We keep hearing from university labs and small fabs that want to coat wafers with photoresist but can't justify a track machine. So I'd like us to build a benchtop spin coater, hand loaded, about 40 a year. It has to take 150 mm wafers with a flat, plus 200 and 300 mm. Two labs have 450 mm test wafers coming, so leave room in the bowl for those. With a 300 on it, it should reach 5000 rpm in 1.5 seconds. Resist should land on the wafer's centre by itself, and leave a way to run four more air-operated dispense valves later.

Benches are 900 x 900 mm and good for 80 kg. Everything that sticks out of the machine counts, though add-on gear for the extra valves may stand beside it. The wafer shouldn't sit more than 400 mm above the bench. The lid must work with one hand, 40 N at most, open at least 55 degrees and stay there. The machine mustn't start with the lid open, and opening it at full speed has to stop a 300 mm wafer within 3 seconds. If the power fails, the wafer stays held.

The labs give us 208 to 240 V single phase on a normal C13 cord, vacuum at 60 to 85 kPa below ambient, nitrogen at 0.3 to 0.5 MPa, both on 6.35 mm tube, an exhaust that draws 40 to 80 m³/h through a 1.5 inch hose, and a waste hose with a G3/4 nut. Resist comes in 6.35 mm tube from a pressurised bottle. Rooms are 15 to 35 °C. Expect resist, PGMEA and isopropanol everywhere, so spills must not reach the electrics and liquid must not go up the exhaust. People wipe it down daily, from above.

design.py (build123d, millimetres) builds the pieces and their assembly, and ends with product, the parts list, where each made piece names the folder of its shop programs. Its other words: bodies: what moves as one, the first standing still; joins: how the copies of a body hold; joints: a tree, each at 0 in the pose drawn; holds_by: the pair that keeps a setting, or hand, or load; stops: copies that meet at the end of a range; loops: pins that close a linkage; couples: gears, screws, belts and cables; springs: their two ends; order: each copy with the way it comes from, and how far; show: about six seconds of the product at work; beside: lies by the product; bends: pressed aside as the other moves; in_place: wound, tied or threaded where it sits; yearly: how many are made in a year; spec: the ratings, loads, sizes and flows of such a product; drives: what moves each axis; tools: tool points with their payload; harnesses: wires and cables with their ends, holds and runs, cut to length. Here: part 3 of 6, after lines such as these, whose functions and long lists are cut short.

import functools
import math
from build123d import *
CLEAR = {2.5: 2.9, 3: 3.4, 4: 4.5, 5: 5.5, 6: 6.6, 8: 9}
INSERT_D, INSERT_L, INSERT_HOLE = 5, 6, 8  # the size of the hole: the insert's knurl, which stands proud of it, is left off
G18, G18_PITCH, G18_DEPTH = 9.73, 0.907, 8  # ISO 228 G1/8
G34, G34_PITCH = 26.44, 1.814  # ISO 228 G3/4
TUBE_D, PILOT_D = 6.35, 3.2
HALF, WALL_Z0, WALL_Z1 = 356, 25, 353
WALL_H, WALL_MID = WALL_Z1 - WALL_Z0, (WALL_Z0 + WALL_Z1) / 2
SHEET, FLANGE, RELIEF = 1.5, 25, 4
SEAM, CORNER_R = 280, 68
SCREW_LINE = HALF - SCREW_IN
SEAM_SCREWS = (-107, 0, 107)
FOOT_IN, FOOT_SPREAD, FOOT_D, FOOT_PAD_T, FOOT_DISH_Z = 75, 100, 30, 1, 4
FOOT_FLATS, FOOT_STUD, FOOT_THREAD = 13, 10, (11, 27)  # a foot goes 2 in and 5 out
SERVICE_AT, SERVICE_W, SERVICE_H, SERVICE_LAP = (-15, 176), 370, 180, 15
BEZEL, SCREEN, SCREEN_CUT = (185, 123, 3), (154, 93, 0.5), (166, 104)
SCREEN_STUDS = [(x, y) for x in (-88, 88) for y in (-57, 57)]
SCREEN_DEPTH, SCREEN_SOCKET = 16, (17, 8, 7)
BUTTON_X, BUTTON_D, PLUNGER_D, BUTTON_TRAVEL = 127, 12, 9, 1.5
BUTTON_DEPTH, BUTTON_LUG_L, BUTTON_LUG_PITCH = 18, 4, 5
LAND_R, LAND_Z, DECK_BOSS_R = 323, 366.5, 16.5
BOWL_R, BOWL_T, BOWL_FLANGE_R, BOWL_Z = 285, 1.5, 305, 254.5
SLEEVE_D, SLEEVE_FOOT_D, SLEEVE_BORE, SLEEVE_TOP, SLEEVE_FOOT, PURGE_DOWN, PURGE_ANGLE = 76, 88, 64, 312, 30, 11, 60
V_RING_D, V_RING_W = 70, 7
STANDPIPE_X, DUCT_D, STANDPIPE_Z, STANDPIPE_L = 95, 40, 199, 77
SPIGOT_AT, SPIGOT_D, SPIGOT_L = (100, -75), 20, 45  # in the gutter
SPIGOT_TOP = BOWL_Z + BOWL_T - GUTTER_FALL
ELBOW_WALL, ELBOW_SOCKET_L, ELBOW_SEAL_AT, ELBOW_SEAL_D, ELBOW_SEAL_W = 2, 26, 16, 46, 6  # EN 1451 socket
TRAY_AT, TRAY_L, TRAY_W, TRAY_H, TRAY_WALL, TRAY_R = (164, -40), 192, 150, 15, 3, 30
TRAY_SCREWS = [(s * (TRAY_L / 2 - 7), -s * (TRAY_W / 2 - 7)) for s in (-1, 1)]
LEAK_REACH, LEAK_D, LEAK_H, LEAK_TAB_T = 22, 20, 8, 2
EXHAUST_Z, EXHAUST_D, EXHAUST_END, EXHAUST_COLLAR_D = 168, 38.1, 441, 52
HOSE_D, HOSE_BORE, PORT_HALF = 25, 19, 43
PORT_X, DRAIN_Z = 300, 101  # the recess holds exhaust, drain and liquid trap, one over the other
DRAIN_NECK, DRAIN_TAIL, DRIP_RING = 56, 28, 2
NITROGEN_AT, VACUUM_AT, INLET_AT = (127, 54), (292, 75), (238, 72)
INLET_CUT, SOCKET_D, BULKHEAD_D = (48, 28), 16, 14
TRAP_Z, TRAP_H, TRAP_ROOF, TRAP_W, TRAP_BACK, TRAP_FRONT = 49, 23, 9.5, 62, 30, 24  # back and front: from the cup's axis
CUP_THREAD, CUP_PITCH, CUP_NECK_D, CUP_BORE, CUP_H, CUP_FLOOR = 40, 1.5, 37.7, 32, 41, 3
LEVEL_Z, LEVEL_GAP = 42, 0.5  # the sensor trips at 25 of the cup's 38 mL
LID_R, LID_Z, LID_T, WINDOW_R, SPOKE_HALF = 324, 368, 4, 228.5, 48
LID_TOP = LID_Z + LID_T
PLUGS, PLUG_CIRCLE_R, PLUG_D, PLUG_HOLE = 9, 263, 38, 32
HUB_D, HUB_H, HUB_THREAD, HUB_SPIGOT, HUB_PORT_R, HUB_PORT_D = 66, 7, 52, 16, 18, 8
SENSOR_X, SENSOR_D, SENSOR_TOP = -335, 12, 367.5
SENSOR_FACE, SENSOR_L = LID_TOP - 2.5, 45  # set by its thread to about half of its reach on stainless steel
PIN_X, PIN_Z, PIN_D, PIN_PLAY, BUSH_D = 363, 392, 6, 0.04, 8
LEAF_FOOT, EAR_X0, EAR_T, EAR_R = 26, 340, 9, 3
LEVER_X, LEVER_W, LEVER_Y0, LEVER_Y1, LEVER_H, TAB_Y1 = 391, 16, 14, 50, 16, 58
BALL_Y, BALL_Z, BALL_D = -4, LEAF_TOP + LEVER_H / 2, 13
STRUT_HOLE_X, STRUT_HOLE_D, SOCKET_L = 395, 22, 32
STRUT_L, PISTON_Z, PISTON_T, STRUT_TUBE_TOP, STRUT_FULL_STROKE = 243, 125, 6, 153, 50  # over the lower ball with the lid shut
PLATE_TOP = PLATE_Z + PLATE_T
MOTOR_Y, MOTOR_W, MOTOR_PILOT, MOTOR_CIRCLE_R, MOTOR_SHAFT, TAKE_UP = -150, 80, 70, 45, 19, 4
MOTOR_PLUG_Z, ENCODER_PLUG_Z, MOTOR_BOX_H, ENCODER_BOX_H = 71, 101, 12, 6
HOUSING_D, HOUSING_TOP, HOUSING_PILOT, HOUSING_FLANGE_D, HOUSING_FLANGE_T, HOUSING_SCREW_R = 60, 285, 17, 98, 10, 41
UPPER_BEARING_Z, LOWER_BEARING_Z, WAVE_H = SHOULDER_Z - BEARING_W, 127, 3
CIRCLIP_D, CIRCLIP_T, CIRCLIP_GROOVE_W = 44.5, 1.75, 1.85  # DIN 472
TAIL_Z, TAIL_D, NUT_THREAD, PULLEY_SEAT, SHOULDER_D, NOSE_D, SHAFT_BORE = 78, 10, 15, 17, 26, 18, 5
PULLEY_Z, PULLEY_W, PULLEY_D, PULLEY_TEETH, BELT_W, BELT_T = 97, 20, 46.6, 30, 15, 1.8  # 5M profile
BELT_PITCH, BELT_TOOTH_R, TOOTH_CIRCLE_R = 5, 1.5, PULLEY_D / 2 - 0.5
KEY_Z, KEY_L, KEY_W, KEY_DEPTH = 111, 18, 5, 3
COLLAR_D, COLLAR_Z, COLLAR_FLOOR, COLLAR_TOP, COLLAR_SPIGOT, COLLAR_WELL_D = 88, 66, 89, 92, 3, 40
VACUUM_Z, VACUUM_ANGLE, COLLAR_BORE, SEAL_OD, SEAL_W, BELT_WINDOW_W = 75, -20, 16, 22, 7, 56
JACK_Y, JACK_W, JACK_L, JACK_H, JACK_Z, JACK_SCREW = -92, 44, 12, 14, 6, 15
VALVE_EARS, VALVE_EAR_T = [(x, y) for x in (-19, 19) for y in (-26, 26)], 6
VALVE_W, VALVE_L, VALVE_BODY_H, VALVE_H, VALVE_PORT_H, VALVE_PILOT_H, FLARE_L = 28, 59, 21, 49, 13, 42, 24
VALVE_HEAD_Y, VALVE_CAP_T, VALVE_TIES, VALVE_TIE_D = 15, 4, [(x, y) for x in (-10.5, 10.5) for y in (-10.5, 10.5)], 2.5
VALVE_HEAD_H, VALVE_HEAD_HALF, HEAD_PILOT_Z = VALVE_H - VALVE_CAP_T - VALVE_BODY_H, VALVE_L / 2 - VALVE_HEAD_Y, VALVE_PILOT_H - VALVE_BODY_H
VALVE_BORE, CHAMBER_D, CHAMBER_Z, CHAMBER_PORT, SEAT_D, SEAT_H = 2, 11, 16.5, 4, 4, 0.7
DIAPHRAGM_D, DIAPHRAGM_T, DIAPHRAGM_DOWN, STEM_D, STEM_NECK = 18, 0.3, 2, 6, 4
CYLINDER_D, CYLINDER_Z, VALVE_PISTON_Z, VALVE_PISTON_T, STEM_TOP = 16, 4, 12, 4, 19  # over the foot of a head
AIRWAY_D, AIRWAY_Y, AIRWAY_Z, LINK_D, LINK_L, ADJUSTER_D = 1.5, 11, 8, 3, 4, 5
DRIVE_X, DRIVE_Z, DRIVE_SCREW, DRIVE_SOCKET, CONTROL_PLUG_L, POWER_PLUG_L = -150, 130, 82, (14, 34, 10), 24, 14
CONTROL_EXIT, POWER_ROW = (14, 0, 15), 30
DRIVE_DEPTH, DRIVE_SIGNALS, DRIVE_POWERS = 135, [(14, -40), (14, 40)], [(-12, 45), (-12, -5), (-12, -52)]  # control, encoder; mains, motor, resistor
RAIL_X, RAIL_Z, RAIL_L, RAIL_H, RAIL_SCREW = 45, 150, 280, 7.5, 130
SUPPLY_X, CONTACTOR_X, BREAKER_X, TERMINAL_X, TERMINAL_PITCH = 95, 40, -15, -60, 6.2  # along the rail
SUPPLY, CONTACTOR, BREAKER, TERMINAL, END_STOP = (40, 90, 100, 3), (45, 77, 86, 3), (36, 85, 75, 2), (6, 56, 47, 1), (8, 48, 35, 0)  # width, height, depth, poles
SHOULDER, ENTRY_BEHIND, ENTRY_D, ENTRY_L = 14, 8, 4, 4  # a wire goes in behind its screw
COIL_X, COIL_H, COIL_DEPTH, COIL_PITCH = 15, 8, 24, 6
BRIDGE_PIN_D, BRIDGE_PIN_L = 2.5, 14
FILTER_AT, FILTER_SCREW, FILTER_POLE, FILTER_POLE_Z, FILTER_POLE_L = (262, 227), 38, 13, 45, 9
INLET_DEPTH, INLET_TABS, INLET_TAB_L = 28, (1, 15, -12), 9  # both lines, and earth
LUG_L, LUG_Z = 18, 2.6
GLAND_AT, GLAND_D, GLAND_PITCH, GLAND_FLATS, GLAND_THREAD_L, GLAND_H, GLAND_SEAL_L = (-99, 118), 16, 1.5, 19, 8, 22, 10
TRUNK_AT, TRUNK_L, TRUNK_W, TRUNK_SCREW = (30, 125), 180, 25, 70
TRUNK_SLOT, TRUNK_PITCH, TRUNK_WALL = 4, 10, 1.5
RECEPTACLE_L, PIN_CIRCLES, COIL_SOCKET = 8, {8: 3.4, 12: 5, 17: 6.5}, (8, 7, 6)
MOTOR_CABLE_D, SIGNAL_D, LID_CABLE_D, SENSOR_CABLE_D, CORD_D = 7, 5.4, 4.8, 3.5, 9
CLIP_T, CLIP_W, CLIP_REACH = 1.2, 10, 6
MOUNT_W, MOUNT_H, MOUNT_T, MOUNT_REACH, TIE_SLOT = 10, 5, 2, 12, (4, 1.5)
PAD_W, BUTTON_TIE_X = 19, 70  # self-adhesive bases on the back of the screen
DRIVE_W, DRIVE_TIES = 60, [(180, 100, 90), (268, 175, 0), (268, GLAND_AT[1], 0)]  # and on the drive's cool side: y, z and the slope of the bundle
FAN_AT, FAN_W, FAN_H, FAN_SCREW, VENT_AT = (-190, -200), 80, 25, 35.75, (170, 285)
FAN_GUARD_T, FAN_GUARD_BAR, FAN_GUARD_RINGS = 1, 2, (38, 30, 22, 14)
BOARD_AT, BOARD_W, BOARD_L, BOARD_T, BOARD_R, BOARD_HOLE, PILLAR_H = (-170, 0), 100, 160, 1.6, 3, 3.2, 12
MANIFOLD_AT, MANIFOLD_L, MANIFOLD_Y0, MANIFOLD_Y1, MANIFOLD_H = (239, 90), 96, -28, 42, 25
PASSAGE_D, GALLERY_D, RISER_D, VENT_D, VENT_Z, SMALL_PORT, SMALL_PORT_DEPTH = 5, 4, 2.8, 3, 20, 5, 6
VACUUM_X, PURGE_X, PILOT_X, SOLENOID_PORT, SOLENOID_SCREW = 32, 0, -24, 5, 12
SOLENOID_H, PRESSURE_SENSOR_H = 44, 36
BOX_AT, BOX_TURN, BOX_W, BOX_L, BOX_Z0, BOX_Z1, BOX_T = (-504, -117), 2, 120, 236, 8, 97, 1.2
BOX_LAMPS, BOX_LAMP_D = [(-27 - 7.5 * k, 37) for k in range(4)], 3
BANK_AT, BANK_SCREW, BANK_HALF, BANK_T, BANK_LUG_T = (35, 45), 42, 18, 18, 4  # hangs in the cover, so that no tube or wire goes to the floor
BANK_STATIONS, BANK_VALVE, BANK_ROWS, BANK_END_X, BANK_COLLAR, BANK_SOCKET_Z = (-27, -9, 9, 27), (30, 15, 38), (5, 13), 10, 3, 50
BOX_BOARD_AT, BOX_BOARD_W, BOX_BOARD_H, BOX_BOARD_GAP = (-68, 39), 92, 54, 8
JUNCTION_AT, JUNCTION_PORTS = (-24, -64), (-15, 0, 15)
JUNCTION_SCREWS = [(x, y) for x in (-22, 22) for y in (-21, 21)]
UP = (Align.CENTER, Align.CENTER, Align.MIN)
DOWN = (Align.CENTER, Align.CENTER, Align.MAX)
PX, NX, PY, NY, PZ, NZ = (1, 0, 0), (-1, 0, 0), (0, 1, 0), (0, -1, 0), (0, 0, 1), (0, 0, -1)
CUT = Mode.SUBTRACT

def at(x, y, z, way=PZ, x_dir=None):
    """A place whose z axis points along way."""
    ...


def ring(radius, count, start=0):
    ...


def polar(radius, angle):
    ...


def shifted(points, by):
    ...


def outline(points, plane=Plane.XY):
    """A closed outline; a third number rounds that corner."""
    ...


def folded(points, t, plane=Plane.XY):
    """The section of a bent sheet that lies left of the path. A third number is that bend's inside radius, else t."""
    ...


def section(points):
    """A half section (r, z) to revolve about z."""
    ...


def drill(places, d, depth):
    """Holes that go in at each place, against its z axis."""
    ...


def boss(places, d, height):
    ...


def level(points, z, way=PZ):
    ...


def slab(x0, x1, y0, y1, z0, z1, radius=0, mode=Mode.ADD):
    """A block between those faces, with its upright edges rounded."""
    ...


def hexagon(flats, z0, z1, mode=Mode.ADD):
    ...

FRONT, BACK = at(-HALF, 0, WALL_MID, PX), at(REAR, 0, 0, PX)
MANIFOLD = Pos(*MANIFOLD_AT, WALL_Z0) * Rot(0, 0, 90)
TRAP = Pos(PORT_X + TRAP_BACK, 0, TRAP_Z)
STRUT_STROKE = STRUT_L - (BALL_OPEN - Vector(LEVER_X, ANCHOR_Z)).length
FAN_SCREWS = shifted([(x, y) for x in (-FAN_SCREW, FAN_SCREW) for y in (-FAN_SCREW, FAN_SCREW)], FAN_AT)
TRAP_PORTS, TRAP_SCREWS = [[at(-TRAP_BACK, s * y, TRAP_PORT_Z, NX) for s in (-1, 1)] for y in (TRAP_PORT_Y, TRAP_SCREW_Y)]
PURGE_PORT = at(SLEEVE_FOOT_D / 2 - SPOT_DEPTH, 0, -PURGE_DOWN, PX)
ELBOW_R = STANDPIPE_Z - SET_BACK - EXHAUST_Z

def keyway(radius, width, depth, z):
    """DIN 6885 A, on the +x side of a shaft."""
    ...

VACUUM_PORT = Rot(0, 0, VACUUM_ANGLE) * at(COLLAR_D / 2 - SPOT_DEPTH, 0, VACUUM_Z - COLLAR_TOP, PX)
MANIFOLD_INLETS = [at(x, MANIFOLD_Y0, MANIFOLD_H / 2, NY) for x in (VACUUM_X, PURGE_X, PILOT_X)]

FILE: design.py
@functools.cache
def make_insert():
    with BuildPart() as part:
        Cylinder(INSERT_D / 2, INSERT_L, align=DOWN)
        Hole(2)
    return part.part


def make_o_ring(bore, cord):
    with BuildPart() as part:
        Torus((bore + cord) / 2, cord / 2)
    return part.part


def make_rubber_foot(d, height):
    with BuildPart() as part:
        Cone(0.42 * d, d / 2, height, align=DOWN)
    return part.part


def make_dowel(d, length):
    with BuildPart() as part:
        Cylinder(d / 2, length, align=UP)
        chamfer(part.edges().filter_by(GeomType.CIRCLE), d / 10)
    return part.part


def make_key(width):
    with BuildPart() as part:
        extrude(keyway(0, width, 0, 0), width)
    return part.part


def round_part(*points):
    """A bought part that is one half section about z."""
    with BuildPart() as part:
        revolve(section(points))
    return part.part


# ---------------------------------------------------------------- bought units

def make_levelling_foot():
    """Its hexagon is 7 high, and a spanner has 9 between dish and base."""
    with BuildPart() as part:
        root, end = FOOT_THREAD
        revolve(section([(0, FOOT_PAD_T), (FOOT_D / 2, FOOT_PAD_T), (FOOT_D / 2, FOOT_DISH_Z - 1), (8, FOOT_DISH_Z), (FOOT_STUD / 2, FOOT_DISH_Z), (FOOT_STUD / 2, end), (0, end)]))
        hexagon(FOOT_FLATS, FOOT_DISH_Z, root)
    return part.part


def make_foot_pad():
    return round_part((0, 0), (FOOT_D / 2, 0, 0.5), (FOOT_D / 2, FOOT_PAD_T), (0, FOOT_PAD_T))


def receptacle(place, d):
    """The threaded shell of a round socket (IEC 61076-2) with four pins; its key is left out."""
    boss([place], d, RECEPTACLE_L)
    drill([place * Pos(0, 0, RECEPTACLE_L)], d - 2, RECEPTACLE_L - 1)
    boss([place * Pos(*pin) for pin in ring(PIN_CIRCLES[d] / 2, 4, 45)], 1, RECEPTACLE_L - 0.5)


def shroud(places, size):
    """The walls of a pin header; its pins are left out."""
    with Locations(*places):
        Box(*size, align=UP)
        with Locations((0, 0, 1)):
            Box(size[0] - 1, size[1] - 1, size[2], align=UP, mode=CUT)


MOTOR_SOCKET, ENCODER_SOCKET = at(-MOTOR_W / 2 - MOTOR_BOX_H, 0, MOTOR_PLUG_Z, NX), at(-MOTOR_W / 2 - ENCODER_BOX_H, 0, ENCODER_PLUG_Z, NX)


def make_motor_case():
    """80 frame servo; the flange bears on z = 0."""
    with BuildPart() as part:
        half = MOTOR_W / 2
        slab(-half, half, -half, half, 0, 88, 5)
        with Locations(*level(ring(MOTOR_CIRCLE_R + 6, 4, 45), 8)):
            Box(20, 20, 80, align=UP, mode=CUT)
        boss([(0, 0, 88)], 66, 24)
        Cylinder(MOTOR_PILOT / 2, 3, align=DOWN)
        slab(-half - MOTOR_BOX_H, -half, -11, 11, MOTOR_PLUG_Z - 9, MOTOR_PLUG_Z + 9, 2)
        slab(-half - ENCODER_BOX_H, -30, -8, 8, ENCODER_PLUG_Z - 7, ENCODER_PLUG_Z + 7, 2)
        receptacle(MOTOR_SOCKET, 17)
        receptacle(ENCODER_SOCKET, 12)
        drill(level(ring(MOTOR_CIRCLE_R, 4, 45), 8), CLEAR[5], 8)
        drill([at(0, 0, -3, NZ)], MOTOR_SHAFT + 0.06, 83)
    return part.part

def make_motor_shaft():
    with BuildPart() as part:
        boss([(0, 0, -35)], MOTOR_SHAFT, 114.9)
        extrude(keyway(MOTOR_SHAFT / 2, 6, 3.5, KEY_Z - PLATE_TOP), 6, mode=CUT)
    return part.part


def pulley(bore, key, key_top, hub_d, hub_l, flanged=False, set_screw=False):
    with BuildPart() as part:
        with BuildSketch():
            Circle(PULLEY_D / 2)
            with PolarLocations(TOOTH_CIRCLE_R, PULLEY_TEETH):
                Circle(BELT_TOOTH_R + 0.15, mode=CUT)
        extrude(amount=PULLEY_W)
        if flanged:
            boss([(0, 0, 0), (0, 0, PULLEY_W - 1.5)], PULLEY_D + 6.4, 1.5)
        boss([(0, 0, PULLEY_W)], hub_d, hub_l)
        Hole(bore / 2)
        slab(0, key_top, -key / 2, key / 2, 0, PULLEY_W + hub_l, mode=CUT)
        if set_screw:
            drill([at(0, hub_d / 2, PULLEY_W + hub_l / 2, PY)], 4, hub_d / 2)
    return part.part


def make_spindle_pulley():
    return pulley(PULLEY_SEAT, 5, 10.8, SHOULDER_D, LOWER_BEARING_Z - PULLEY_Z - PULLEY_W, flanged=True)


def make_motor_pulley():
    """Has no flanges, so that the slack belt slides on from below."""
    return pulley(MOTOR_SHAFT, 6, 12.3, 35, 10, set_screw=True)


def make_belt():
    with BuildPart() as part:
        span, wrap = -MOTOR_Y, ring(TOOTH_CIRCLE_R, PULLEY_TEETH)[1:PULLEY_TEETH // 2]
        with BuildSketch():
            SlotCenterToCenter(span, PULLEY_D + 2 * BELT_T, rotation=90)
            SlotCenterToCenter(span, PULLEY_D, rotation=90, mode=CUT)
            with GridLocations(2 * TOOTH_CIRCLE_R, BELT_PITCH, 2, span // BELT_PITCH + 1):
                Circle(BELT_TOOTH_R)
            with Locations(*[(x, s * (y + span / 2)) for s in (-1, 1) for x, y in wrap]):
                Circle(BELT_TOOTH_R)
        extrude(amount=BELT_W / 2, both=True)
    return part.part


def make_lock_nut():
    with BuildPart() as part:
        Cylinder(12.5, 5, align=UP)
        Hole(NUT_THREAD / 2)
        with PolarLocations(12.5, 4):
            Box(4, 4, 5, align=UP, mode=CUT)
    return part.part


def make_circlip():
    with BuildPart() as part:
        Cylinder(CIRCLIP_D / 2, CIRCLIP_T, align=UP)
        Hole(CIRCLIP_D / 2 - 4.1)
        eyes = [polar(CIRCLIP_D / 2 - 4.2, angle) for angle in (-25, 25)]
        boss(level(eyes, 0), 6, CIRCLIP_T)
        drill(level(eyes, CIRCLIP_T), 2.5, CIRCLIP_T)
        slab(0, CIRCLIP_D, -5, 5, 0, CIRCLIP_T, mode=CUT)
    return part.part


def make_lip_seal():
    """Its lip faces the air, which presses it on."""
    return round_part((SEAL_OD / 2, 0), (SEAL_OD / 2, SEAL_W), (8, SEAL_W), (8, 2), (6.8, 2), (6, SEAL_W - 1), (TAIL_D / 2, SEAL_W - 1), (TAIL_D / 2, SEAL_W - 2.5), (5.6, 0))


def make_v_ring():
    """Is stretched on the housing; its lip bears on a face at z = 0."""
    bore, lip = HOUSING_D / 2 - 0.5, V_RING_D / 2
    return round_part((bore, -V_RING_W), (lip, -V_RING_W), (lip, -3.5), (bore + 2, -3.5), (lip + 0.5, -0.6), (lip, 0.3), (bore + 1, -1.5), (bore, -1.5))


def make_hinge_bush():
    bore, seat, flange = PIN_D / 2 + 0.01, BUSH_D / 2 + 0.02, BUSH_D / 2 + 2
    return round_part((bore, -EAR_T), (seat, -EAR_T), (seat, 0), (flange, 0), (flange, 1), (bore, 1))


def make_ball_socket():
    """About the ball, open toward +y, its shank along z."""
    with BuildPart() as part:
        Sphere(10, rotation=(90, 0, 0))
        Cylinder(6, SOCKET_L, align=UP)
        Sphere(BALL_D / 2 + 0.03, rotation=(90, 0, 0), mode=CUT)
        drill([at(0, 12, 0, PY)], 10.5, 12)
        slab(-10, 10, 6.5, 12, -10, 10, mode=CUT)
        drill([(0, 0, SOCKET_L)], 8, 14)
    return part.part


def make_strut_tube():
    with BuildPart() as part:
        gland = PISTON_Z - STRUT_STROKE + STRUT_FULL_STROKE + PISTON_T
        revolve(section([(0, SOCKET_L - 10), (4, SOCKET_L - 10), (4, SOCKET_L), (14, SOCKET_L, 4), (14, STRUT_TUBE_TOP, 3), (5.03, STRUT_TUBE_TOP), (5.03, gland), (12, gland),
                         (12, PISTON_Z - STRUT_STROKE), (0, PISTON_Z - STRUT_STROKE)]))
    return part.part


def make_strut_rod():
    with BuildPart() as part:
        boss([(0, 0, -SOCKET_L)], 8, 10)
        boss([(0, 0, PISTON_Z - STRUT_L)], 10, STRUT_L - PISTON_Z - SOCKET_L)
        boss([(0, 0, PISTON_Z - STRUT_L)], 23.94, PISTON_T)
    return part.part


def make_ball_stud():
    with BuildPart() as part:
        Cylinder(4, 10, align=DOWN)
        hexagon(13, 0, 4)
        boss([(0, 0, 4)], 11, 4)
        Cylinder(3.25, LEVER_Y0 - BALL_Y, align=UP)
        with Locations((0, 0, LEVER_Y0 - BALL_Y)):
            Sphere(BALL_D / 2)
    return part.part


def make_vent_plug():
    neck = PLUG_HOLE / 2 - 0.05
    return round_part((0, 0), (neck - 1, 0), (neck - 1, -LID_T - 2.5), (neck - 0.4, -LID_T - 2.5), (neck + 0.45, -LID_T - 0.05), (neck, -LID_T - 0.05), (neck, 0), (PLUG_D / 2, 0), (PLUG_D / 2, 0.7), (PLUG_D / 2 - 5, 2, 25), (0, 2))


def make_lid_pad():
    return round_part((0, -6), (2, -6), (INSERT_D / 2 + 0.3, -3), (INSERT_D / 2, -3), (INSERT_D / 2, 0), (5, 0), (5, LID_Z - LAND_Z, 0.8), (0, LID_Z - LAND_Z))


def make_port_plug():
    return round_part((0, -8), (HUB_PORT_D / 2 - 0.5, -8), (HUB_PORT_D / 2 + 0.045, -6), (HUB_PORT_D / 2 + 0.045, 0), (6.5, 0), (6.5, 1.2), (3, 1.2), (3, -6), (0, -6))


@functools.cache
def make_push_fitting(tube, orifice=None):
    with BuildPart() as part:
        Cylinder(G18 / 2, 6, align=DOWN)
        hexagon(max(13, tube + 6), 0, 4)
        Cylinder(tube / 2 + 2.8, 16, align=UP)
        Hole((orifice or tube - 1.6) / 2)
        drill([(0, 0, 16)], tube, 14)
    return part.part


def make_hub_fitting():
    """Is bored through, and lets the tube pass."""
    with BuildPart() as part:
        Cylinder(G18 / 2, 6, align=DOWN)
        hexagon(11, 0, 4.5)
        Hole(TUBE_D / 2)
        drill([(0, 0, 4.5)], TUBE_D + 2, 3)
    return part.part


@functools.cache
def make_bulkhead(d, tube):
    with BuildPart() as part:
        Cylinder(d / 2, 16, align=DOWN)
        hexagon(d + 3, 0, 4)
        Cylinder(d / 2 - 0.5, 16, align=UP)
        Hole(tube / 2)
        drill([(0, 0, 16)], tube + 2, 3)
    return part.part


def make_branch_fitting():
    with BuildPart() as part:
        legs = [Rot(0, 0, a) * at(0, 0, 0, PY) for a in (0, 90, 180)]
        boss(legs, 11, 24)
        boss([leg * Pos(0, 0, 11) for leg in legs], 17, 15)
        drill([leg * Pos(0, 0, 26) for leg in legs], TUBE_D, 26)
    return part.part


ELBOW_SOCKETS = [at(0, 0, ELBOW_R), at(ELBOW_R, 0, 0, PX)]


def make_exhaust_elbow():
    with BuildPart() as part:
        with BuildSketch(Plane.XY.offset(ELBOW_R)):
            Circle(DUCT_D / 2 + 1)
            Circle(DUCT_D / 2 - ELBOW_WALL, mode=CUT)
        revolve(axis=Axis((ELBOW_R, 0, ELBOW_R), NY), revolution_arc=90)
        boss(ELBOW_SOCKETS, DUCT_D + 5, ELBOW_SOCKET_L)
        boss([s * Pos(0, 0, ELBOW_SEAL_AT - 2) for s in ELBOW_SOCKETS], ELBOW_SEAL_D + 4, ELBOW_SEAL_W + 4)
        drill([s * Pos(0, 0, ELBOW_SOCKET_L) for s in ELBOW_SOCKETS], DUCT_D + 0.4, ELBOW_SOCKET_L)
        drill([s * Pos(0, 0, ELBOW_SEAL_AT + ELBOW_SEAL_W) for s in ELBOW_SOCKETS], ELBOW_SEAL_D, ELBOW_SEAL_W)
    return part.part


def make_elbow_seal():
    back, lip = ELBOW_SEAL_D / 2, DUCT_D / 2 - 0.6
    return round_part((back, 0), (back, ELBOW_SEAL_W), (back - 1.5, ELBOW_SEAL_W), (lip, 2), (lip, 1), (back - 2, 0))


HOSE_TOP, HOSE_END, HOSE_CUFF = SPIGOT_TOP - 18, PORT_X - DRAIN_NECK - 1, 30


def make_drain_hose():
    with BuildPart() as part:
        with BuildLine():
            down = Line((*SPIGOT_AT, HOSE_TOP), (*SPIGOT_AT, HOSE_TOP - HOSE_CUFF))
            Spline(down @ 1, (HOSE_END - HOSE_CUFF, 0, DRAIN_Z), tangents=(NZ, PX), tangent_scalars=(1.3, 1.3))
            Line((HOSE_END - HOSE_CUFF, 0, DRAIN_Z), (HOSE_END, 0, DRAIN_Z))
        with BuildSketch(Plane((*SPIGOT_AT, HOSE_TOP))):
            Circle(HOSE_D / 2)
            Circle(HOSE_BORE / 2, mode=CUT)
        sweep()
    return part.part


BENCH_HOSE = [(-305, -380, 47), (-355, -362, 45), (-440, -334, 38), (-530, -297, 29), (-600, -250, 20), (-655, -188, 14), (-680, -110, 13), (-679, -21, 20), (-650, 87, 31), (-598, 190, 33),
              (-527, 297, 33), (-468, 393, 31), (-415, 482, 13)]
HOSE_WAY = (Vector(BENCH_HOSE[0]) - Vector(BENCH_HOSE[1])).normalized()
HOSE_MOUTH = Plane(BENCH_HOSE[0], x_dir=HOSE_WAY.cross(Vector(PZ)), z_dir=HOSE_WAY).location


def make_waste_hose():
    with BuildPart() as part:
        points = [Vector(p) - Vector(BENCH_HOSE[0]) for p in BENCH_HOSE]
        with BuildLine():
            Line(*points[:2])
            Spline(*points[1:], tangents=(-HOSE_WAY, (points[-1] - points[-2]).normalized()))
        with BuildSketch(Plane((0, 0, 0), z_dir=HOSE_WAY)):
            Circle(HOSE_D / 2)
            Circle(HOSE_BORE / 2, mode=CUT)
        sweep()
    return part.part


def make_hose_coupling():
    return round_part((8, -28), (SPIGOT_D / 2, -28), (SPIGOT_D / 2, 0), (12, 0), (12, 4), (16.5, 4, 1.5), (16.5, 17, 1), (G34 / 2, 17), (G34 / 2, 7), (8, 7))


@functools.cache
def make_hose_clamp():
    with BuildPart() as part:
        Cylinder(HOSE_D / 2 + 0.7, 12)
        boss([at(HOSE_D / 2 + 4.5, -9, 0, PY)], 9, 16)
        boss([at(HOSE_D / 2 + 4.5, 7, 0, PY)], 7, 7)
        Hole(HOSE_D / 2)
    return part.part


def make_screen_frame():
    with BuildPart() as part:
        slab(-BEZEL[0] / 2, BEZEL[0] / 2, -BEZEL[1] / 2, BEZEL[1] / 2, 0, BEZEL[2], 6)
        Box(SCREEN_CUT[0] - 1, SCREEN_CUT[1] - 1, SCREEN_DEPTH, align=DOWN)
        shroud([at(0, 0, -SCREEN_DEPTH, NZ)], SCREEN_SOCKET)
        boss(level(SCREEN_STUDS, 0, NZ), 3, 7)
        with Locations((0, 0, BEZEL[2])):
            Box(*SCREEN, align=DOWN, mode=CUT)
    return part.part


def make_screen_glass():
    with BuildPart() as part:
        Box(*SCREEN, align=DOWN)
    return part.part


def make_push_button():
    with BuildPart() as part:
        bore, floor = PLUNGER_D / 2 + 0.04, -6 - BUTTON_TRAVEL
        add(round_part((0, -BUTTON_DEPTH), (BUTTON_D / 2, -BUTTON_DEPTH), (BUTTON_D / 2, 0), (7.5, 0), (7.5, 0.8), (6, 2), (bore, 2), (bore, -5), (bore + 0.5, -5), (bore + 0.5, floor), (0, floor)))
        with Locations(*level(ring(BUTTON_LUG_PITCH / 2, 2), -BUTTON_DEPTH)):  # solder lugs
            Box(0.5, 2, BUTTON_LUG_L, align=DOWN)
    return part.part


def make_button_plunger():
    stem = PLUNGER_D / 2
    return round_part((0, -6), (stem + 0.45, -6), (stem + 0.45, -5), (stem, -5), (stem, 2.4, 0.6), (0, 2.4))


def make_barrel_sensor():
    return round_part((0, -SENSOR_L), (SENSOR_D / 2, -SENSOR_L), (SENSOR_D / 2, 0), (0, 0))


def make_lid_sensor():
    with BuildPart() as part:
        add(make_barrel_sensor())
        receptacle(at(0, 0, -SENSOR_L, NZ), SENSOR_D)
    return part.part


def make_panel_socket():
    return round_part((0, -14), (SOCKET_D / 2, -14), (SOCKET_D / 2, 0), (10, 0), (10, 2), (7.5, 2), (7.5, 5), (6, 5), (6, -4), (0, -4))


def make_grommet(bore, hole, sheet, lip):
    rim = hole / 2 + lip
    return round_part((bore / 2, -sheet - lip), (rim, -sheet - lip), (rim, -sheet), (hole / 2, -sheet), (hole / 2, 0), (rim, 0), (rim, lip), (bore / 2, lip))


def make_cable_gland():
    """Its seal grips the motor cable, and a spring in it bears on the screen all round."""
    with BuildPart() as part:
        Cylinder(GLAND_D / 2, GLAND_THREAD_L, align=DOWN)
        Cylinder(GLAND_D / 2, GLAND_H, align=UP)
        chamfer(part.edges().sort_by(Axis.Z)[-1], 2)
        chamfer(part.edges().sort_by(Axis.Z)[0], 0.8)
        hexagon(GLAND_FLATS, 0, 3.5)
        hexagon(GLAND_FLATS, GLAND_H - GLAND_SEAL_L - 2, GLAND_H - 3)
        Hole(MOTOR_CABLE_D / 2)
        drill([at(0, 0, -GLAND_THREAD_L, NZ)], GLAND_D - 5, GLAND_THREAD_L + GLAND_H - GLAND_SEAL_L)
    return part.part


def snap_body(cut, panel, depth):
    """The body of a snap-in socket, with a barb on each long side."""
    w, h = cut[0] / 2 - 0.05, cut[1] / 2 - 0.05
    side = [(h, 0), (h, -panel - 0.05), (h + 0.45, -panel - 0.05), (h, -panel - 4), (h, -depth)]
    extrude(outline(side + [(-y, z) for y, z in reversed(side)], Plane.YZ), w, both=True)


def make_mains_inlet():
    """IEC 60320 C14, with fuse drawer and rocker."""
    with BuildPart() as part:
        slab(-27, 27, -16, 16, 0, 5, 3)
        snap_body(INLET_CUT, SHEET, INLET_DEPTH)
        with Locations(*[(x, 0, -INLET_DEPTH) for x in INLET_TABS]):
            Box(0.8, 6.3, INLET_TAB_L, align=DOWN)  # IEC 61210 tabs
        extrude(outline([(-21, -12.3), (-9, -12.3), (-4.5, -7.5), (-4.5, 7.5), (-9, 12.3), (-21, 12.3)], Plane.XY.offset(5)), 17, dir=NZ, mode=CUT)
        with Locations((-15, -7, -12), (-15, 7, -12), (-11, 0, -12)):
            Box(4, 2, 14, align=UP)
        slab(-2, 6, -12, 12, 5, 6)
        slab(10, 21, -10, 10, 5, 9, 1)
    return part.part


def make_light_pipe():
    stem, end = BOX_LAMP_D / 2 + 0.03, 2 - BOX_T - BOX_BOARD_GAP
    return round_part((0, end), (stem + 0.4, end), (stem + 0.4, -BOX_T), (stem, -BOX_T), (stem, 1, 0.9), (0, 1))


def make_board_stud():
    return round_part((0, 0), (3.25, 0), (3.25, 1), (2.5, 1), (2.5, BOX_BOARD_GAP), (1.5, BOX_BOARD_GAP), (1.5, 2), (0, 2))


def make_valve_body():
    """Resist enters at -y, rises through the seat, and passes the suck-back chamber on its way out at +y."""
    with BuildPart() as part:
        slab(-VALVE_W / 2, VALVE_W / 2, -VALVE_L / 2, VALVE_L / 2, 0, VALVE_BODY_H, 1.5)
        with BuildSketch():
            with Locations(*[(0, y) for x, y in VALVE_EARS[:2]]):
                SlotCenterToCenter(2 * VALVE_EARS[-1][0], 11)
        extrude(amount=VALVE_EAR_T)
        drill(level(VALVE_EARS, VALVE_EAR_T), CLEAR[3], VALVE_EAR_T)
        boss([at(0, s * VALVE_L / 2, VALVE_PORT_H, (0, s, 0)) for s in (-1, 1)], 12, 12)
        heads = ring(VALVE_HEAD_Y, 2, -90)
        drill(level(heads, VALVE_BODY_H), DIAPHRAGM_D, DIAPHRAGM_DOWN)
        drill(level(heads, VALVE_BODY_H), CHAMBER_D, VALVE_BODY_H - CHAMBER_Z)
        boss([(0, -VALVE_HEAD_Y, CHAMBER_Z)], SEAT_D, SEAT_H)
        drill([at(0, -VALVE_L, VALVE_PORT_H, NY)], VALVE_BORE + 1, VALVE_L - VALVE_HEAD_Y + 1.2)
        drill([at(0, VALVE_L, VALVE_PORT_H, PY)], VALVE_BORE + 1, VALVE_L + VALVE_HEAD_Y - CHAMBER_PORT + 1.2)
        drill([(0, y, VALVE_BODY_H) for y in (-VALVE_HEAD_Y, CHAMBER_PORT - VALVE_HEAD_Y, VALVE_HEAD_Y - CHAMBER_PORT, VALVE_HEAD_Y + CHAMBER_PORT)], VALVE_BORE, VALVE_BODY_H - VALVE_PORT_H)
        drill([p for head in heads for p in level(shifted(VALVE_TIES, head), VALVE_BODY_H)], VALVE_TIE_D, 7)
    return part.part


def valve_head(airway_y, breather_z):
    """An air cylinder. The airway runs from the pilot port at +y to the link with the other head, and steps down at airway_y."""
    with BuildPart() as part:
        spigot = DIAPHRAGM_DOWN - DIAPHRAGM_T
        slab(-VALVE_W / 2, VALVE_W / 2, -VALVE_HEAD_HALF, VALVE_HEAD_HALF, 0, VALVE_HEAD_H, 2)
        Cylinder(DIAPHRAGM_D / 2, spigot, align=DOWN)
        Hole(STEM_D / 2 + 0.03)
        drill([(0, 0, 0)], CHAMBER_D, spigot)
        drill([(0, 0, VALVE_HEAD_H)], CYLINDER_D, VALVE_HEAD_H - CYLINDER_Z)
        drill(level(VALVE_TIES, VALVE_HEAD_H), CLEAR[VALVE_TIE_D], VALVE_HEAD_H)
        port, link = at(0, VALVE_HEAD_HALF, HEAD_PILOT_Z, PY), at(0, -VALVE_HEAD_HALF, AIRWAY_Z, NY)
        drill([port], 5, 5)
        drill([port], AIRWAY_D, VALVE_HEAD_HALF - airway_y)
        drill([(0, airway_y, HEAD_PILOT_Z + 1)], AIRWAY_D + 0.5, HEAD_PILOT_Z - AIRWAY_Z + 2)
        drill([link], AIRWAY_D, VALVE_HEAD_HALF + airway_y)
        drill([link], LINK_D, LINK_L / 2 + VALVE_HEAD_HALF - VALVE_HEAD_Y)
        drill([at(-VALVE_W / 2, 0, z, NX) for z in (CYLINDER_Z / 2, breather_z)], 1, VALVE_W / 2)
        drill([at(-4.25, 0, 0, NZ)], 0.8, CYLINDER_Z / 2)  # vents the back of the diaphragm
    return part.part


def make_shut_off_head():
    """Air under the piston lifts the poppet from its seat."""
    return valve_head(AIRWAY_Y, HEAD_PILOT_Z)


def make_suck_back_head():
    """Air over the piston holds the diaphragm down; when it vents, the spring draws the last drop back."""
    return valve_head(-AIRWAY_Y, AIRWAY_Z)


def make_valve_cap():
    with BuildPart() as part:
        slab(-VALVE_W / 2, VALVE_W / 2, -VALVE_HEAD_HALF, VALVE_HEAD_HALF, 0, VALVE_CAP_T, 2)
        boss([(0, 0, VALVE_CAP_T)], 17, 3)
        Hole(ADJUSTER_D / 2)
        with Locations(*level(VALVE_TIES, VALVE_CAP_T)):
            CounterBoreHole(CLEAR[VALVE_TIE_D] / 2, 2.4, VALVE_TIE_D)
    return part.part


def make_valve_piston():
    """The poppet under its neck carries the middle of the diaphragm; z = 0 is the foot of the head."""
    stem, neck, rim, groove = STEM_D / 2, STEM_NECK / 2, CYLINDER_D / 2 - 0.05, CYLINDER_D / 2 - 1.3
    tip, web, middle, top = CHAMBER_Z + SEAT_H - VALVE_BODY_H, -DIAPHRAGM_DOWN, VALVE_PISTON_Z + VALVE_PISTON_T / 2, VALVE_PISTON_Z + VALVE_PISTON_T
    return round_part((0, tip), (stem, tip), (stem, web), (neck, web), (neck, web + DIAPHRAGM_T), (stem, web + DIAPHRAGM_T), (stem, VALVE_PISTON_Z), (rim, VALVE_PISTON_Z), (rim, middle - 1), (groove, middle - 1),
                      (groove, middle + 1), (rim, middle + 1), (rim, top), (stem, top), (stem, STEM_TOP), (0, STEM_TOP))


def make_valve_adjuster():
    return round_part((0, 0), (ADJUSTER_D / 2, 0), (ADJUSTER_D / 2, 17), (4.5, 17), (4.5, 22, 1), (0, 22))


def make_pilot_cap():
    return round_part((0, -8), (PILOT_D / 2, -8), (PILOT_D / 2, -3), (PILOT_D / 2 + 1, -3), (PILOT_D / 2 + 1, 0), (3.5, 0), (3.5, 3, 1), (0, 3))


def make_flare_nut():
    with BuildPart() as part:
        hexagon(15, 4, FLARE_L - 4)
        boss([(0, 0, FLARE_L - 4)], 12, 4)
        Hole(TUBE_D / 2)
        drill([(0, 0, 12)], 12, 12)
    return part.part


def make_pilot_elbow():
    with BuildPart() as part:
        Cylinder(2.5, 3, align=DOWN)
        Cylinder(4, 15, align=UP)
        boss([at(0, 0, 10, PX)], 7.5, 17)
        drill([at(17, 0, 10, PX)], PILOT_D, 19)
        drill([at(17, 0, 10, PX)], PILOT_D + 2, 3)
        drill([(0, 0, 10)], 2, 14)
        drill([(0, 0, 15)], 5, 2.5)
    return part.part


def make_release_collar(tube, outside, height):
    return round_part((tube / 2, -3), (tube / 2 + 1, -3), (tube / 2 + 1, 0), (outside / 2, 0), (outside / 2, height), (tube / 2, height))


def make_needle_knob():
    return round_part((0, -2.5), (2.5, -2.5), (2.5, 0), (4, 0), (4, 3), (1.5, 3), (1.5, 6), (3.5, 6), (3.5, 12, 1), (0, 12))


@functools.cache
def make_solenoid_valve():
    """Supply, exhaust and outlet lie in a row in its sole."""
    with BuildPart() as part:
        slab(-7.5, 7.5, -16, 16, 0, 15, 1)
        slab(-7.5, 7.5, -8.5, 8.5, 15, SOLENOID_H, 1)
        shroud([(0, 0, SOLENOID_H)], COIL_SOCKET)
        drill(level([(0, -SOLENOID_SCREW), (0, SOLENOID_SCREW)], 15), CLEAR[3], 15)
        drill(level([(0, s * SOLENOID_PORT) for s in (-1, 0, 1)], 0, NZ), 3, 6)
        slab(-1.5, 1.5, -SOLENOID_PORT - 2, SOLENOID_PORT + 2, 5, 8, mode=CUT)  # the poppet is left out
    return part.part


def make_gallery_plug():
    with BuildPart() as part:
        Cylinder(SMALL_PORT / 2, 4, align=DOWN)
        hexagon(7, 0, 3)
    return part.part


def make_manifold_silencer():
    with BuildPart() as part:
        add(make_gallery_plug())
        boss([(0, 0, 3)], 6, 4)
        Hole(1.25)
    return part.part


def make_leak_sensor():
    """Its tab lies on the tray's rim at z = 0; its eye looks at the floor of the well."""
    with BuildPart() as part:
        slab(-6, LEAK_REACH, -6, 6, 0, LEAK_TAB_T, 3)
        depth = TRAY_H - TRAY_WALL - 0.5
        boss([(LEAK_REACH, 0, -depth)], LEAK_D, depth + LEAK_H)
        drill([(0, 0, LEAK_TAB_T)], CLEAR[4], LEAK_TAB_T)
    return part.part


def make_pressure_sensor():
    with BuildPart() as part:
        Cylinder(G18 / 2, 6, align=DOWN)
        hexagon(14, 0, 6)
        boss([(0, 0, 6)], 16, PRESSURE_SENSOR_H - 6)
        receptacle(Pos(0, 0, PRESSURE_SENSOR_H), 8)
    return part.part


def make_servo_drive():
    with BuildPart() as part:
        half = DRIVE_W / 2
        slab(-half, half, -DRIVE_SCREW - 7, DRIVE_SCREW + 7, 0, 4, 3)
        slab(-half, half, -75, 75, 4, DRIVE_DEPTH)
        with Locations(*[(half, 0, z) for z in range(14, 100, 9)]):
            Box(30, 150, 6, mode=CUT)
        with Locations(*level(DRIVE_SIGNALS + DRIVE_POWERS, DRIVE_DEPTH)):
            Box(*DRIVE_SOCKET, align=UP)
        drill(level([(0, -DRIVE_SCREW), (0, DRIVE_SCREW)], 4), CLEAR[4], 4)
    return part.part


def make_control_plug():
    """Its shell grips the flanks of the drive's socket, which ends on z = 0. The cable leaves at the side, and has room to bend short of the left panel."""
    with BuildPart() as part:
        width, length, depth = DRIVE_SOCKET
        extrude(outline([(-18.5, -6), (18.5, -6), (18.5, 10, 2), (7, CONTROL_PLUG_L, 2), (-7, CONTROL_PLUG_L, 2), (-18.5, 10, 2)], Plane.YZ), width / 2 + 1.5, both=True)
        boss([at(*CONTROL_EXIT, NX)], 9, CONTROL_EXIT[0])
        Box(width - 0.06, length, depth, align=DOWN, mode=CUT)
    return part.part


def spread(width, poles):
    """The middles of so many poles, side by side."""
    return [width * ((k + 0.5) / poles - 0.5) for k in range(poles)]


def make_power_plug(poles):
    """A row of screw terminals; it sits on the drive's socket like the control plug."""
    with BuildPart() as part:
        width, length, depth = DRIVE_SOCKET
        slab(-width / 2 - 1.5, width / 2 + 1.5, -length / 2 - 1.5, length / 2 + 1.5, -6, POWER_PLUG_L, 1)
        Box(width - 0.06, length, depth, align=DOWN, mode=CUT)
        drill([at(-width / 2 - 1.5, y, POWER_PLUG_L / 2, NX) for y in spread(POWER_ROW, poles)], 5, 4)
        drill([(0, y, POWER_PLUG_L) for y in spread(POWER_ROW, poles)], ENTRY_D, ENTRY_L)
    return part.part


def make_rail():
    """EN 60715, 35 x 7.5."""
    with BuildPart() as part:
        extrude(folded([(-17.5, RAIL_H - 1), (-13.5, RAIL_H - 1, 0.4), (-13.5, 0, 0.4), (13.5, 0, 0.4), (13.5, RAIL_H - 1, 0.4), (17.5, RAIL_H - 1)], 1, Plane.YZ), RAIL_L / 2, both=True)
        drill(level([(-RAIL_SCREW, 0), (RAIL_SCREW, 0)], 1), CLEAR[4], 1)
    return part.part


def entries(unit, side):
    """Where the wires go into the top (1) or the bottom (-1) of a unit on the rail."""
    width, height, depth, poles = unit
    return [at(x, side * height / 2, depth - SHOULDER - ENTRY_BEHIND, (0, side, 0)) for x in spread(width, poles)]


@functools.cache
def make_rail_unit(width, height, depth, poles):
    """A housing that clips on the rail, with terminal shoulders above and below its face."""
    with BuildPart() as part:
        side = [(17.55, RAIL_H), (17.55, RAIL_H - 1.05), (17.05, RAIL_H - 1.05), (17.8, 3), (19, 3), (19, RAIL_H + 6), (20.5, RAIL_H + 6), (20.5, 3),
                (height / 2, 3), (height / 2, depth - SHOULDER), (height / 2 - SHOULDER, depth - SHOULDER), (height / 2 - SHOULDER, depth)]
        extrude(outline(side + [(-y, z) for y, z in reversed(side)], Plane.YZ), width / 2, both=True)
        drill([(x, s * (height - SHOULDER) / 2, depth - SHOULDER) for x in spread(width, poles or 1) for s in (-1, 1)], 4, 5)
        if poles:
            drill([entry for s in (-1, 1) for entry in entries((width, height, depth, poles), s)], ENTRY_D, ENTRY_L)
    return part.part


COIL_TERMINALS = at(COIL_X, CONTACTOR[1] / 2 + COIL_H, COIL_DEPTH, PY)


def make_contactor():
    """The coil's terminals A1 and A2 stand on top, behind the spare pole."""
    with BuildPart() as part:
        top, face = CONTACTOR[1] / 2, COIL_DEPTH + ENTRY_BEHIND
        add(make_rail_unit(*CONTACTOR))
        slab(COIL_X - COIL_PITCH, COIL_X + COIL_PITCH, top, top + COIL_H, COIL_DEPTH - ENTRY_BEHIND, face)
        drill(level(shifted(ring(COIL_PITCH / 2, 2), (COIL_X, top + COIL_H / 2)), face), 4, 3)
        drill([COIL_TERMINALS * Pos(*p) for p in ring(COIL_PITCH / 2, 2)], ENTRY_D, ENTRY_L)
    return part.part


@functools.cache
def make_terminal():
    """The shaft in its face takes a bridge."""
    with BuildPart() as part:
        add(make_rail_unit(*TERMINAL))
        drill([(0, 0, TERMINAL[2])], BRIDGE_PIN_D, BRIDGE_PIN_L + 1)
    return part.part


def make_terminal_bridge():
    """Joins two terminals that stand side by side; its insulated back bears on z = 0."""
    with BuildPart() as part:
        slab(0.5 - TERMINAL_PITCH, TERMINAL_PITCH - 0.5, -2.5, 2.5, 0, 4, 1)
        boss(level(ring(TERMINAL_PITCH / 2, 2), 0, NZ), BRIDGE_PIN_D + 0.06, BRIDGE_PIN_L)
    return part.part


def make_breaker():
    """One toggle works both poles; it points up, to on."""
    with BuildPart() as part:
        width, _, face, _ = BREAKER
        add(make_rail_unit(*BREAKER))
        extrude(outline([(-6, face), (6, face), (11, face + 7, 1), (6, face + 10, 1)], Plane.YZ), width / 2 - 3, both=True)
    return part.part


def make_footed_case(screw, width, height):
    """A can with a foot at each end, along x."""
    with BuildPart() as part:
        slab(-screw - 6, screw + 6, -width / 2, width / 2, 0, 2, 4)
        slab(7 - screw, screw - 7, -width / 2, width / 2, 2, height, 2)
        drill(level([(-screw, 0), (screw, 0)], 2), CLEAR[4], 2)
    return part.part


def make_filter_terminal():
    """An insulated screw terminal; the wire enters along z."""
    with BuildPart() as part:
        slab(-5, 5, -7, 7, 0, FILTER_POLE_L, 1)
        drill([at(0, 7, FILTER_POLE_L / 2, PY)], 5, 3)
        drill([(0, 0, FILTER_POLE_L)], ENTRY_D, ENTRY_L)
    return part.part

def make_trunking(length, height):
    """A bead along each top edge holds the cover."""
    with BuildPart() as part:
        half = TRUNK_W / 2
        side = [(half, 0), (half, height - 2), (half + 0.5, height - 2), (half, height), (half - TRUNK_WALL, height), (half - TRUNK_WALL, 2)]
        extrude(outline(side + [(-y, z) for y, z in reversed(side)], Plane.YZ), length / 2, both=True)
        with Locations((0, 0, 8)), GridLocations(TRUNK_PITCH, 0, length // TRUNK_PITCH - 1, 1):
            Box(TRUNK_SLOT, 2 * TRUNK_W, height, align=UP, mode=CUT)
        drill(level(ring(TRUNK_SCREW, 2), 2), CLEAR[4], 2)
    return part.part


def make_trunking_cover(length):
    with BuildPart() as part:
        half = TRUNK_W / 2
        side = [(half + 0.55, 0), (half + 0.55, -2.05), (half + 0.05, -2.05), (half + 0.7, -4), (half + 1.6, -4), (half + 1.6, 1.2)]
        extrude(outline(side + [(-y, z) for y, z in reversed(side)], Plane.YZ), length / 2, both=True)
    return part.part


def make_cable_clip(d):
    """A P-clip round a cable along y; its foot points to +x."""
    with BuildPart() as part:
        eye, screw = at(0, CLIP_W / 2, d / 2 + CLIP_T, PY), d / 2 + CLIP_REACH
        boss([eye * Pos(0, 0, -CLIP_W)], d + 2 * CLIP_T, CLIP_W)
        slab(0, screw + CLIP_W / 2, -CLIP_W / 2, CLIP_W / 2, 0, 2 * CLIP_T)
        drill([eye], d, CLIP_W)
        drill([(screw, 0, 2 * CLIP_T)], CLEAR[4], 2 * CLIP_T)
    return part.part


def tie_bridge():
    """A bundle lies on it along y, and the tie passes under it."""
    slab(-MOUNT_W / 2, MOUNT_W / 2, -MOUNT_W / 2, MOUNT_W / 2, 0, MOUNT_H, 1)
    with Locations((0, 0, MOUNT_T)):
        Box(MOUNT_W, *TIE_SLOT, align=UP, mode=CUT)


def make_tie_mount():
    """Its foot points to +x."""
    with BuildPart() as part:
        slab(0, MOUNT_REACH + MOUNT_W / 2, -MOUNT_W / 2, MOUNT_W / 2, 0, MOUNT_T, 2)
        tie_bridge()
        drill([(MOUNT_REACH, 0, MOUNT_T)], CLEAR[4], MOUNT_T)
    return part.part


def make_tie_base():
    with BuildPart() as part:
        slab(-PAD_W / 2, PAD_W / 2, -PAD_W / 2, PAD_W / 2, 0, MOUNT_T, 2)
        tie_bridge()
    return part.part


def make_fan():
    with BuildPart() as part:
        slab(-FAN_W / 2, FAN_W / 2, -FAN_W / 2, FAN_W / 2, 0, FAN_H, 4)
        Hole(FAN_W / 2 - 2)
        Cylinder(16, 3, align=UP)
        Cylinder(13, FAN_H - 3, align=UP)
        with PolarLocations(27, 4, 45):
            Box(26, 3, 3, align=UP)
        drill(level(shifted(FAN_SCREWS, (-FAN_AT[0], -FAN_AT[1])), FAN_H), CLEAR[4], FAN_H)
    return part.part


def make_fan_rotor():
    with BuildPart() as part:
        with Locations((0, 0, 14)), PolarLocations(26, 7):
            Box(26, 18, 1.2, rotation=(50, 0, 0))
        boss([(0, 0, 4)], 34, FAN_H - 5)
        Cylinder(FAN_W / 2 - 3, FAN_H, align=UP, mode=Mode.INTERSECT)
        Cylinder(13.05, FAN_H - 2.95, align=UP, mode=CUT)
    return part.part


def make_fan_guard():
    with BuildPart() as part:
        with BuildSketch():
            for radius in FAN_GUARD_RINGS:
                Circle(radius + FAN_GUARD_BAR / 2)
                Circle(radius - FAN_GUARD_BAR / 2, mode=CUT)
            for angle in (45, 135):
                Rectangle(2 * math.sqrt(2) * FAN_SCREW, 2 * FAN_GUARD_BAR, rotation=angle)
            with GridLocations(2 * FAN_SCREW, 2 * FAN_SCREW, 2, 2):
                Circle(FAN_W / 2 - FAN_SCREW)
                Circle(CLEAR[4] / 2, mode=CUT)
        extrude(amount=FAN_GUARD_T)
    return part.part


def make_pillar():
    with BuildPart() as part:
        hexagon(5.5, 0, PILLAR_H)
        Cylinder(1.5, 6, align=DOWN)
        drill([(0, 0, PILLAR_H)], 3, 8)
    return part.part


def make_earth_lug():
    with BuildPart() as part:
        Cylinder(5, 1, align=UP)
        slab(0, 10, -2.5, 2.5, 0, 1)
        boss([at(LUG_L / 2, 0, LUG_Z, PX)], 5, LUG_L / 2)
        drill([(0, 0, 1)], 5.3, 1)
    return part.part


def make_weld_stud():
    """Its flange is the seat of the earth lug."""
    return round_part((0, 0), (4.5, 0), (4.5, 1), (2.5, 1), (2.5, 10), (0, 10))


BANK_OUTLETS = [at(-BANK_HALF - BANK_COLLAR, y, z, NX) for z in BANK_ROWS for y in BANK_STATIONS]
BANK_INLET, BANK_VENT = [at(s * BANK_END_X, BANK_SCREW + 6 + BANK_COLLAR, BANK_T / 2, PY) for s in (1, -1)]
BANK_SOCKETS = [at(-BANK_VALVE[0] / 2, y, BANK_SOCKET_Z, NX) for y in BANK_STATIONS]


def make_valve_bank():
    """Its sole lies on z = 0. Each port has a push-in collar, and each coil a socket."""
    with BuildPart() as part:
        slab(-BANK_HALF, BANK_HALF, -BANK_SCREW - 6, BANK_SCREW + 6, 0, BANK_T)
        with Locations(*[(0, y, BANK_T) for y in BANK_STATIONS]):
            Box(*BANK_VALVE, align=UP)
        shroud(BANK_SOCKETS, COIL_SOCKET)
        for ports, tube in ((BANK_OUTLETS + [BANK_VENT], PILOT_D), ([BANK_INLET], TUBE_D)):
            boss([port * Pos(0, 0, -BANK_COLLAR) for port in ports], tube + 4, BANK_COLLAR)
            drill(ports, tube, 10)
        drill(level(ring(BANK_SCREW, 2, 90), BANK_T), CLEAR[3], BANK_T)
        drill(level(ring(BANK_SCREW, 2, 90), BANK_T), 6.5, BANK_T - BANK_LUG_T)
    return part.part


def make_junction_block():
    with BuildPart() as part:
        slab(-31, 31, -30, 30, 0, 36, 4)
        fillet(part.edges().group_by(Axis.Z)[-1], 1.5)
        drill([at(-31, y, 20, NX) for y in JUNCTION_PORTS] + [at(x, 30, 20, PY) for x in JUNCTION_PORTS], 7, 10)
        drill(level(JUNCTION_SCREWS, 36), 7, 2.5)  # the lid's sunk screws
        boss(level(JUNCTION_SCREWS, 33.5), 5.5, 2)
    return part.part


def make_plug(width, height, length, blades=False):
    """A moulded plug lying on the bench; its cord leaves at x = 0, toward -x."""
    with BuildPart() as part:
        extrude(outline([(length / 3, -0.35 * width), (0.6 * length, -width / 2), (length, -width / 2), (length, width / 2), (0.6 * length, width / 2), (length / 3, 0.35 * width)]), height)
        fillet(part.edges().group_by(Axis.Z)[-1], 2)
        boss([at(0, 0, height / 2, PX)], 0.62 * height, length / 2)
        if blades:  # NEMA 6-15
            with Locations((length + 8, -9, 7), (length + 8, 9, 7)):
                Box(18, 6.3, 1.5)
            boss([at(length - 1, 0, height - 6, PX)], 4.8, 21)
    return part.part


# ---------------------------------------------------------------- assembly

CORNERS = [Rot(0, 0, a) * Pos(SEAM, SEAM) for a in (90, 180)]
SEAM_PLACES = [c * p for c in CORNERS for x, y, way in ((SCREW_LINE - SEAM, 0, NY), (0, SCREW_LINE - SEAM, NX)) for p in [at(x, y, WALL_MID + z, way) for z in SEAM_SCREWS]]
REAR_PLACES = [BACK * Pos(s * SCREW_LINE, WALL_MID + z) for s in (-1, 1) for z in SEAM_SCREWS]
FLIP = Rot(180, 0, 0)
EXHAUST, DRAIN = at(PORT_X, 0, EXHAUST_Z, PX), at(PORT_X, 0, DRAIN_Z, PX)
ELBOW = Pos(STANDPIPE_X, 0, EXHAUST_Z)
MOTOR, JACK = Pos(0, MOTOR_Y, PLATE_TOP), Pos(0, JACK_Y, PLATE_TOP)
LEVEL = at(PORT_X + TRAP_BACK - CUP_THREAD / 2 - LEVEL_GAP, 0, LEVEL_Z, PX)
SLEEVE, PLENUM = [Pos(0, 0, z) * Rot(0, 0, PURGE_ANGLE) for z in (BOWL_Z, SLEEVE_TOP)]
SERVICE = at(SERVICE_AT[0], HALF, SERVICE_AT[1], PY)
TRAY_CORNER, LEAK = [place * Rot(0, 0, 135) for place in level(shifted(TRAY_SCREWS, TRAY_AT), WALL_Z0 + TRAY_H)]
HUB, NOZZLE = Pos(0, 0, LID_TOP + HUB_H), at(0, 0, LID_TOP - HUB_SPIGOT, NZ)
VACUUM_IN, NITROGEN_IN, PURGE_SWITCH = [MANIFOLD * inlet for inlet in MANIFOLD_INLETS]
VACUUM_OUT, PURGE_OUT, PILOT_OUT = [MANIFOLD * at(x, MANIFOLD_Y1, MANIFOLD_H / 2, PY) for x in (VACUUM_X, PURGE_X, PILOT_X)]
SOLENOIDS = [MANIFOLD * Pos(x, 0, MANIFOLD_H) for x in (VACUUM_X, PURGE_X, PILOT_X)]
VACUUM_SENSOR = MANIFOLD * Pos(VACUUM_X, 26, MANIFOLD_H)
TRAP_IN, TRAP_OUT = [TRAP * port for port in TRAP_PORTS]
COLLAR_PORT, SLEEVE_PORT = Pos(0, 0, COLLAR_TOP) * VACUUM_PORT, SLEEVE * PURGE_PORT
REAR_BULKHEADS = [BACK * Pos(*p) for p in (NITROGEN_AT, VACUUM_AT)]
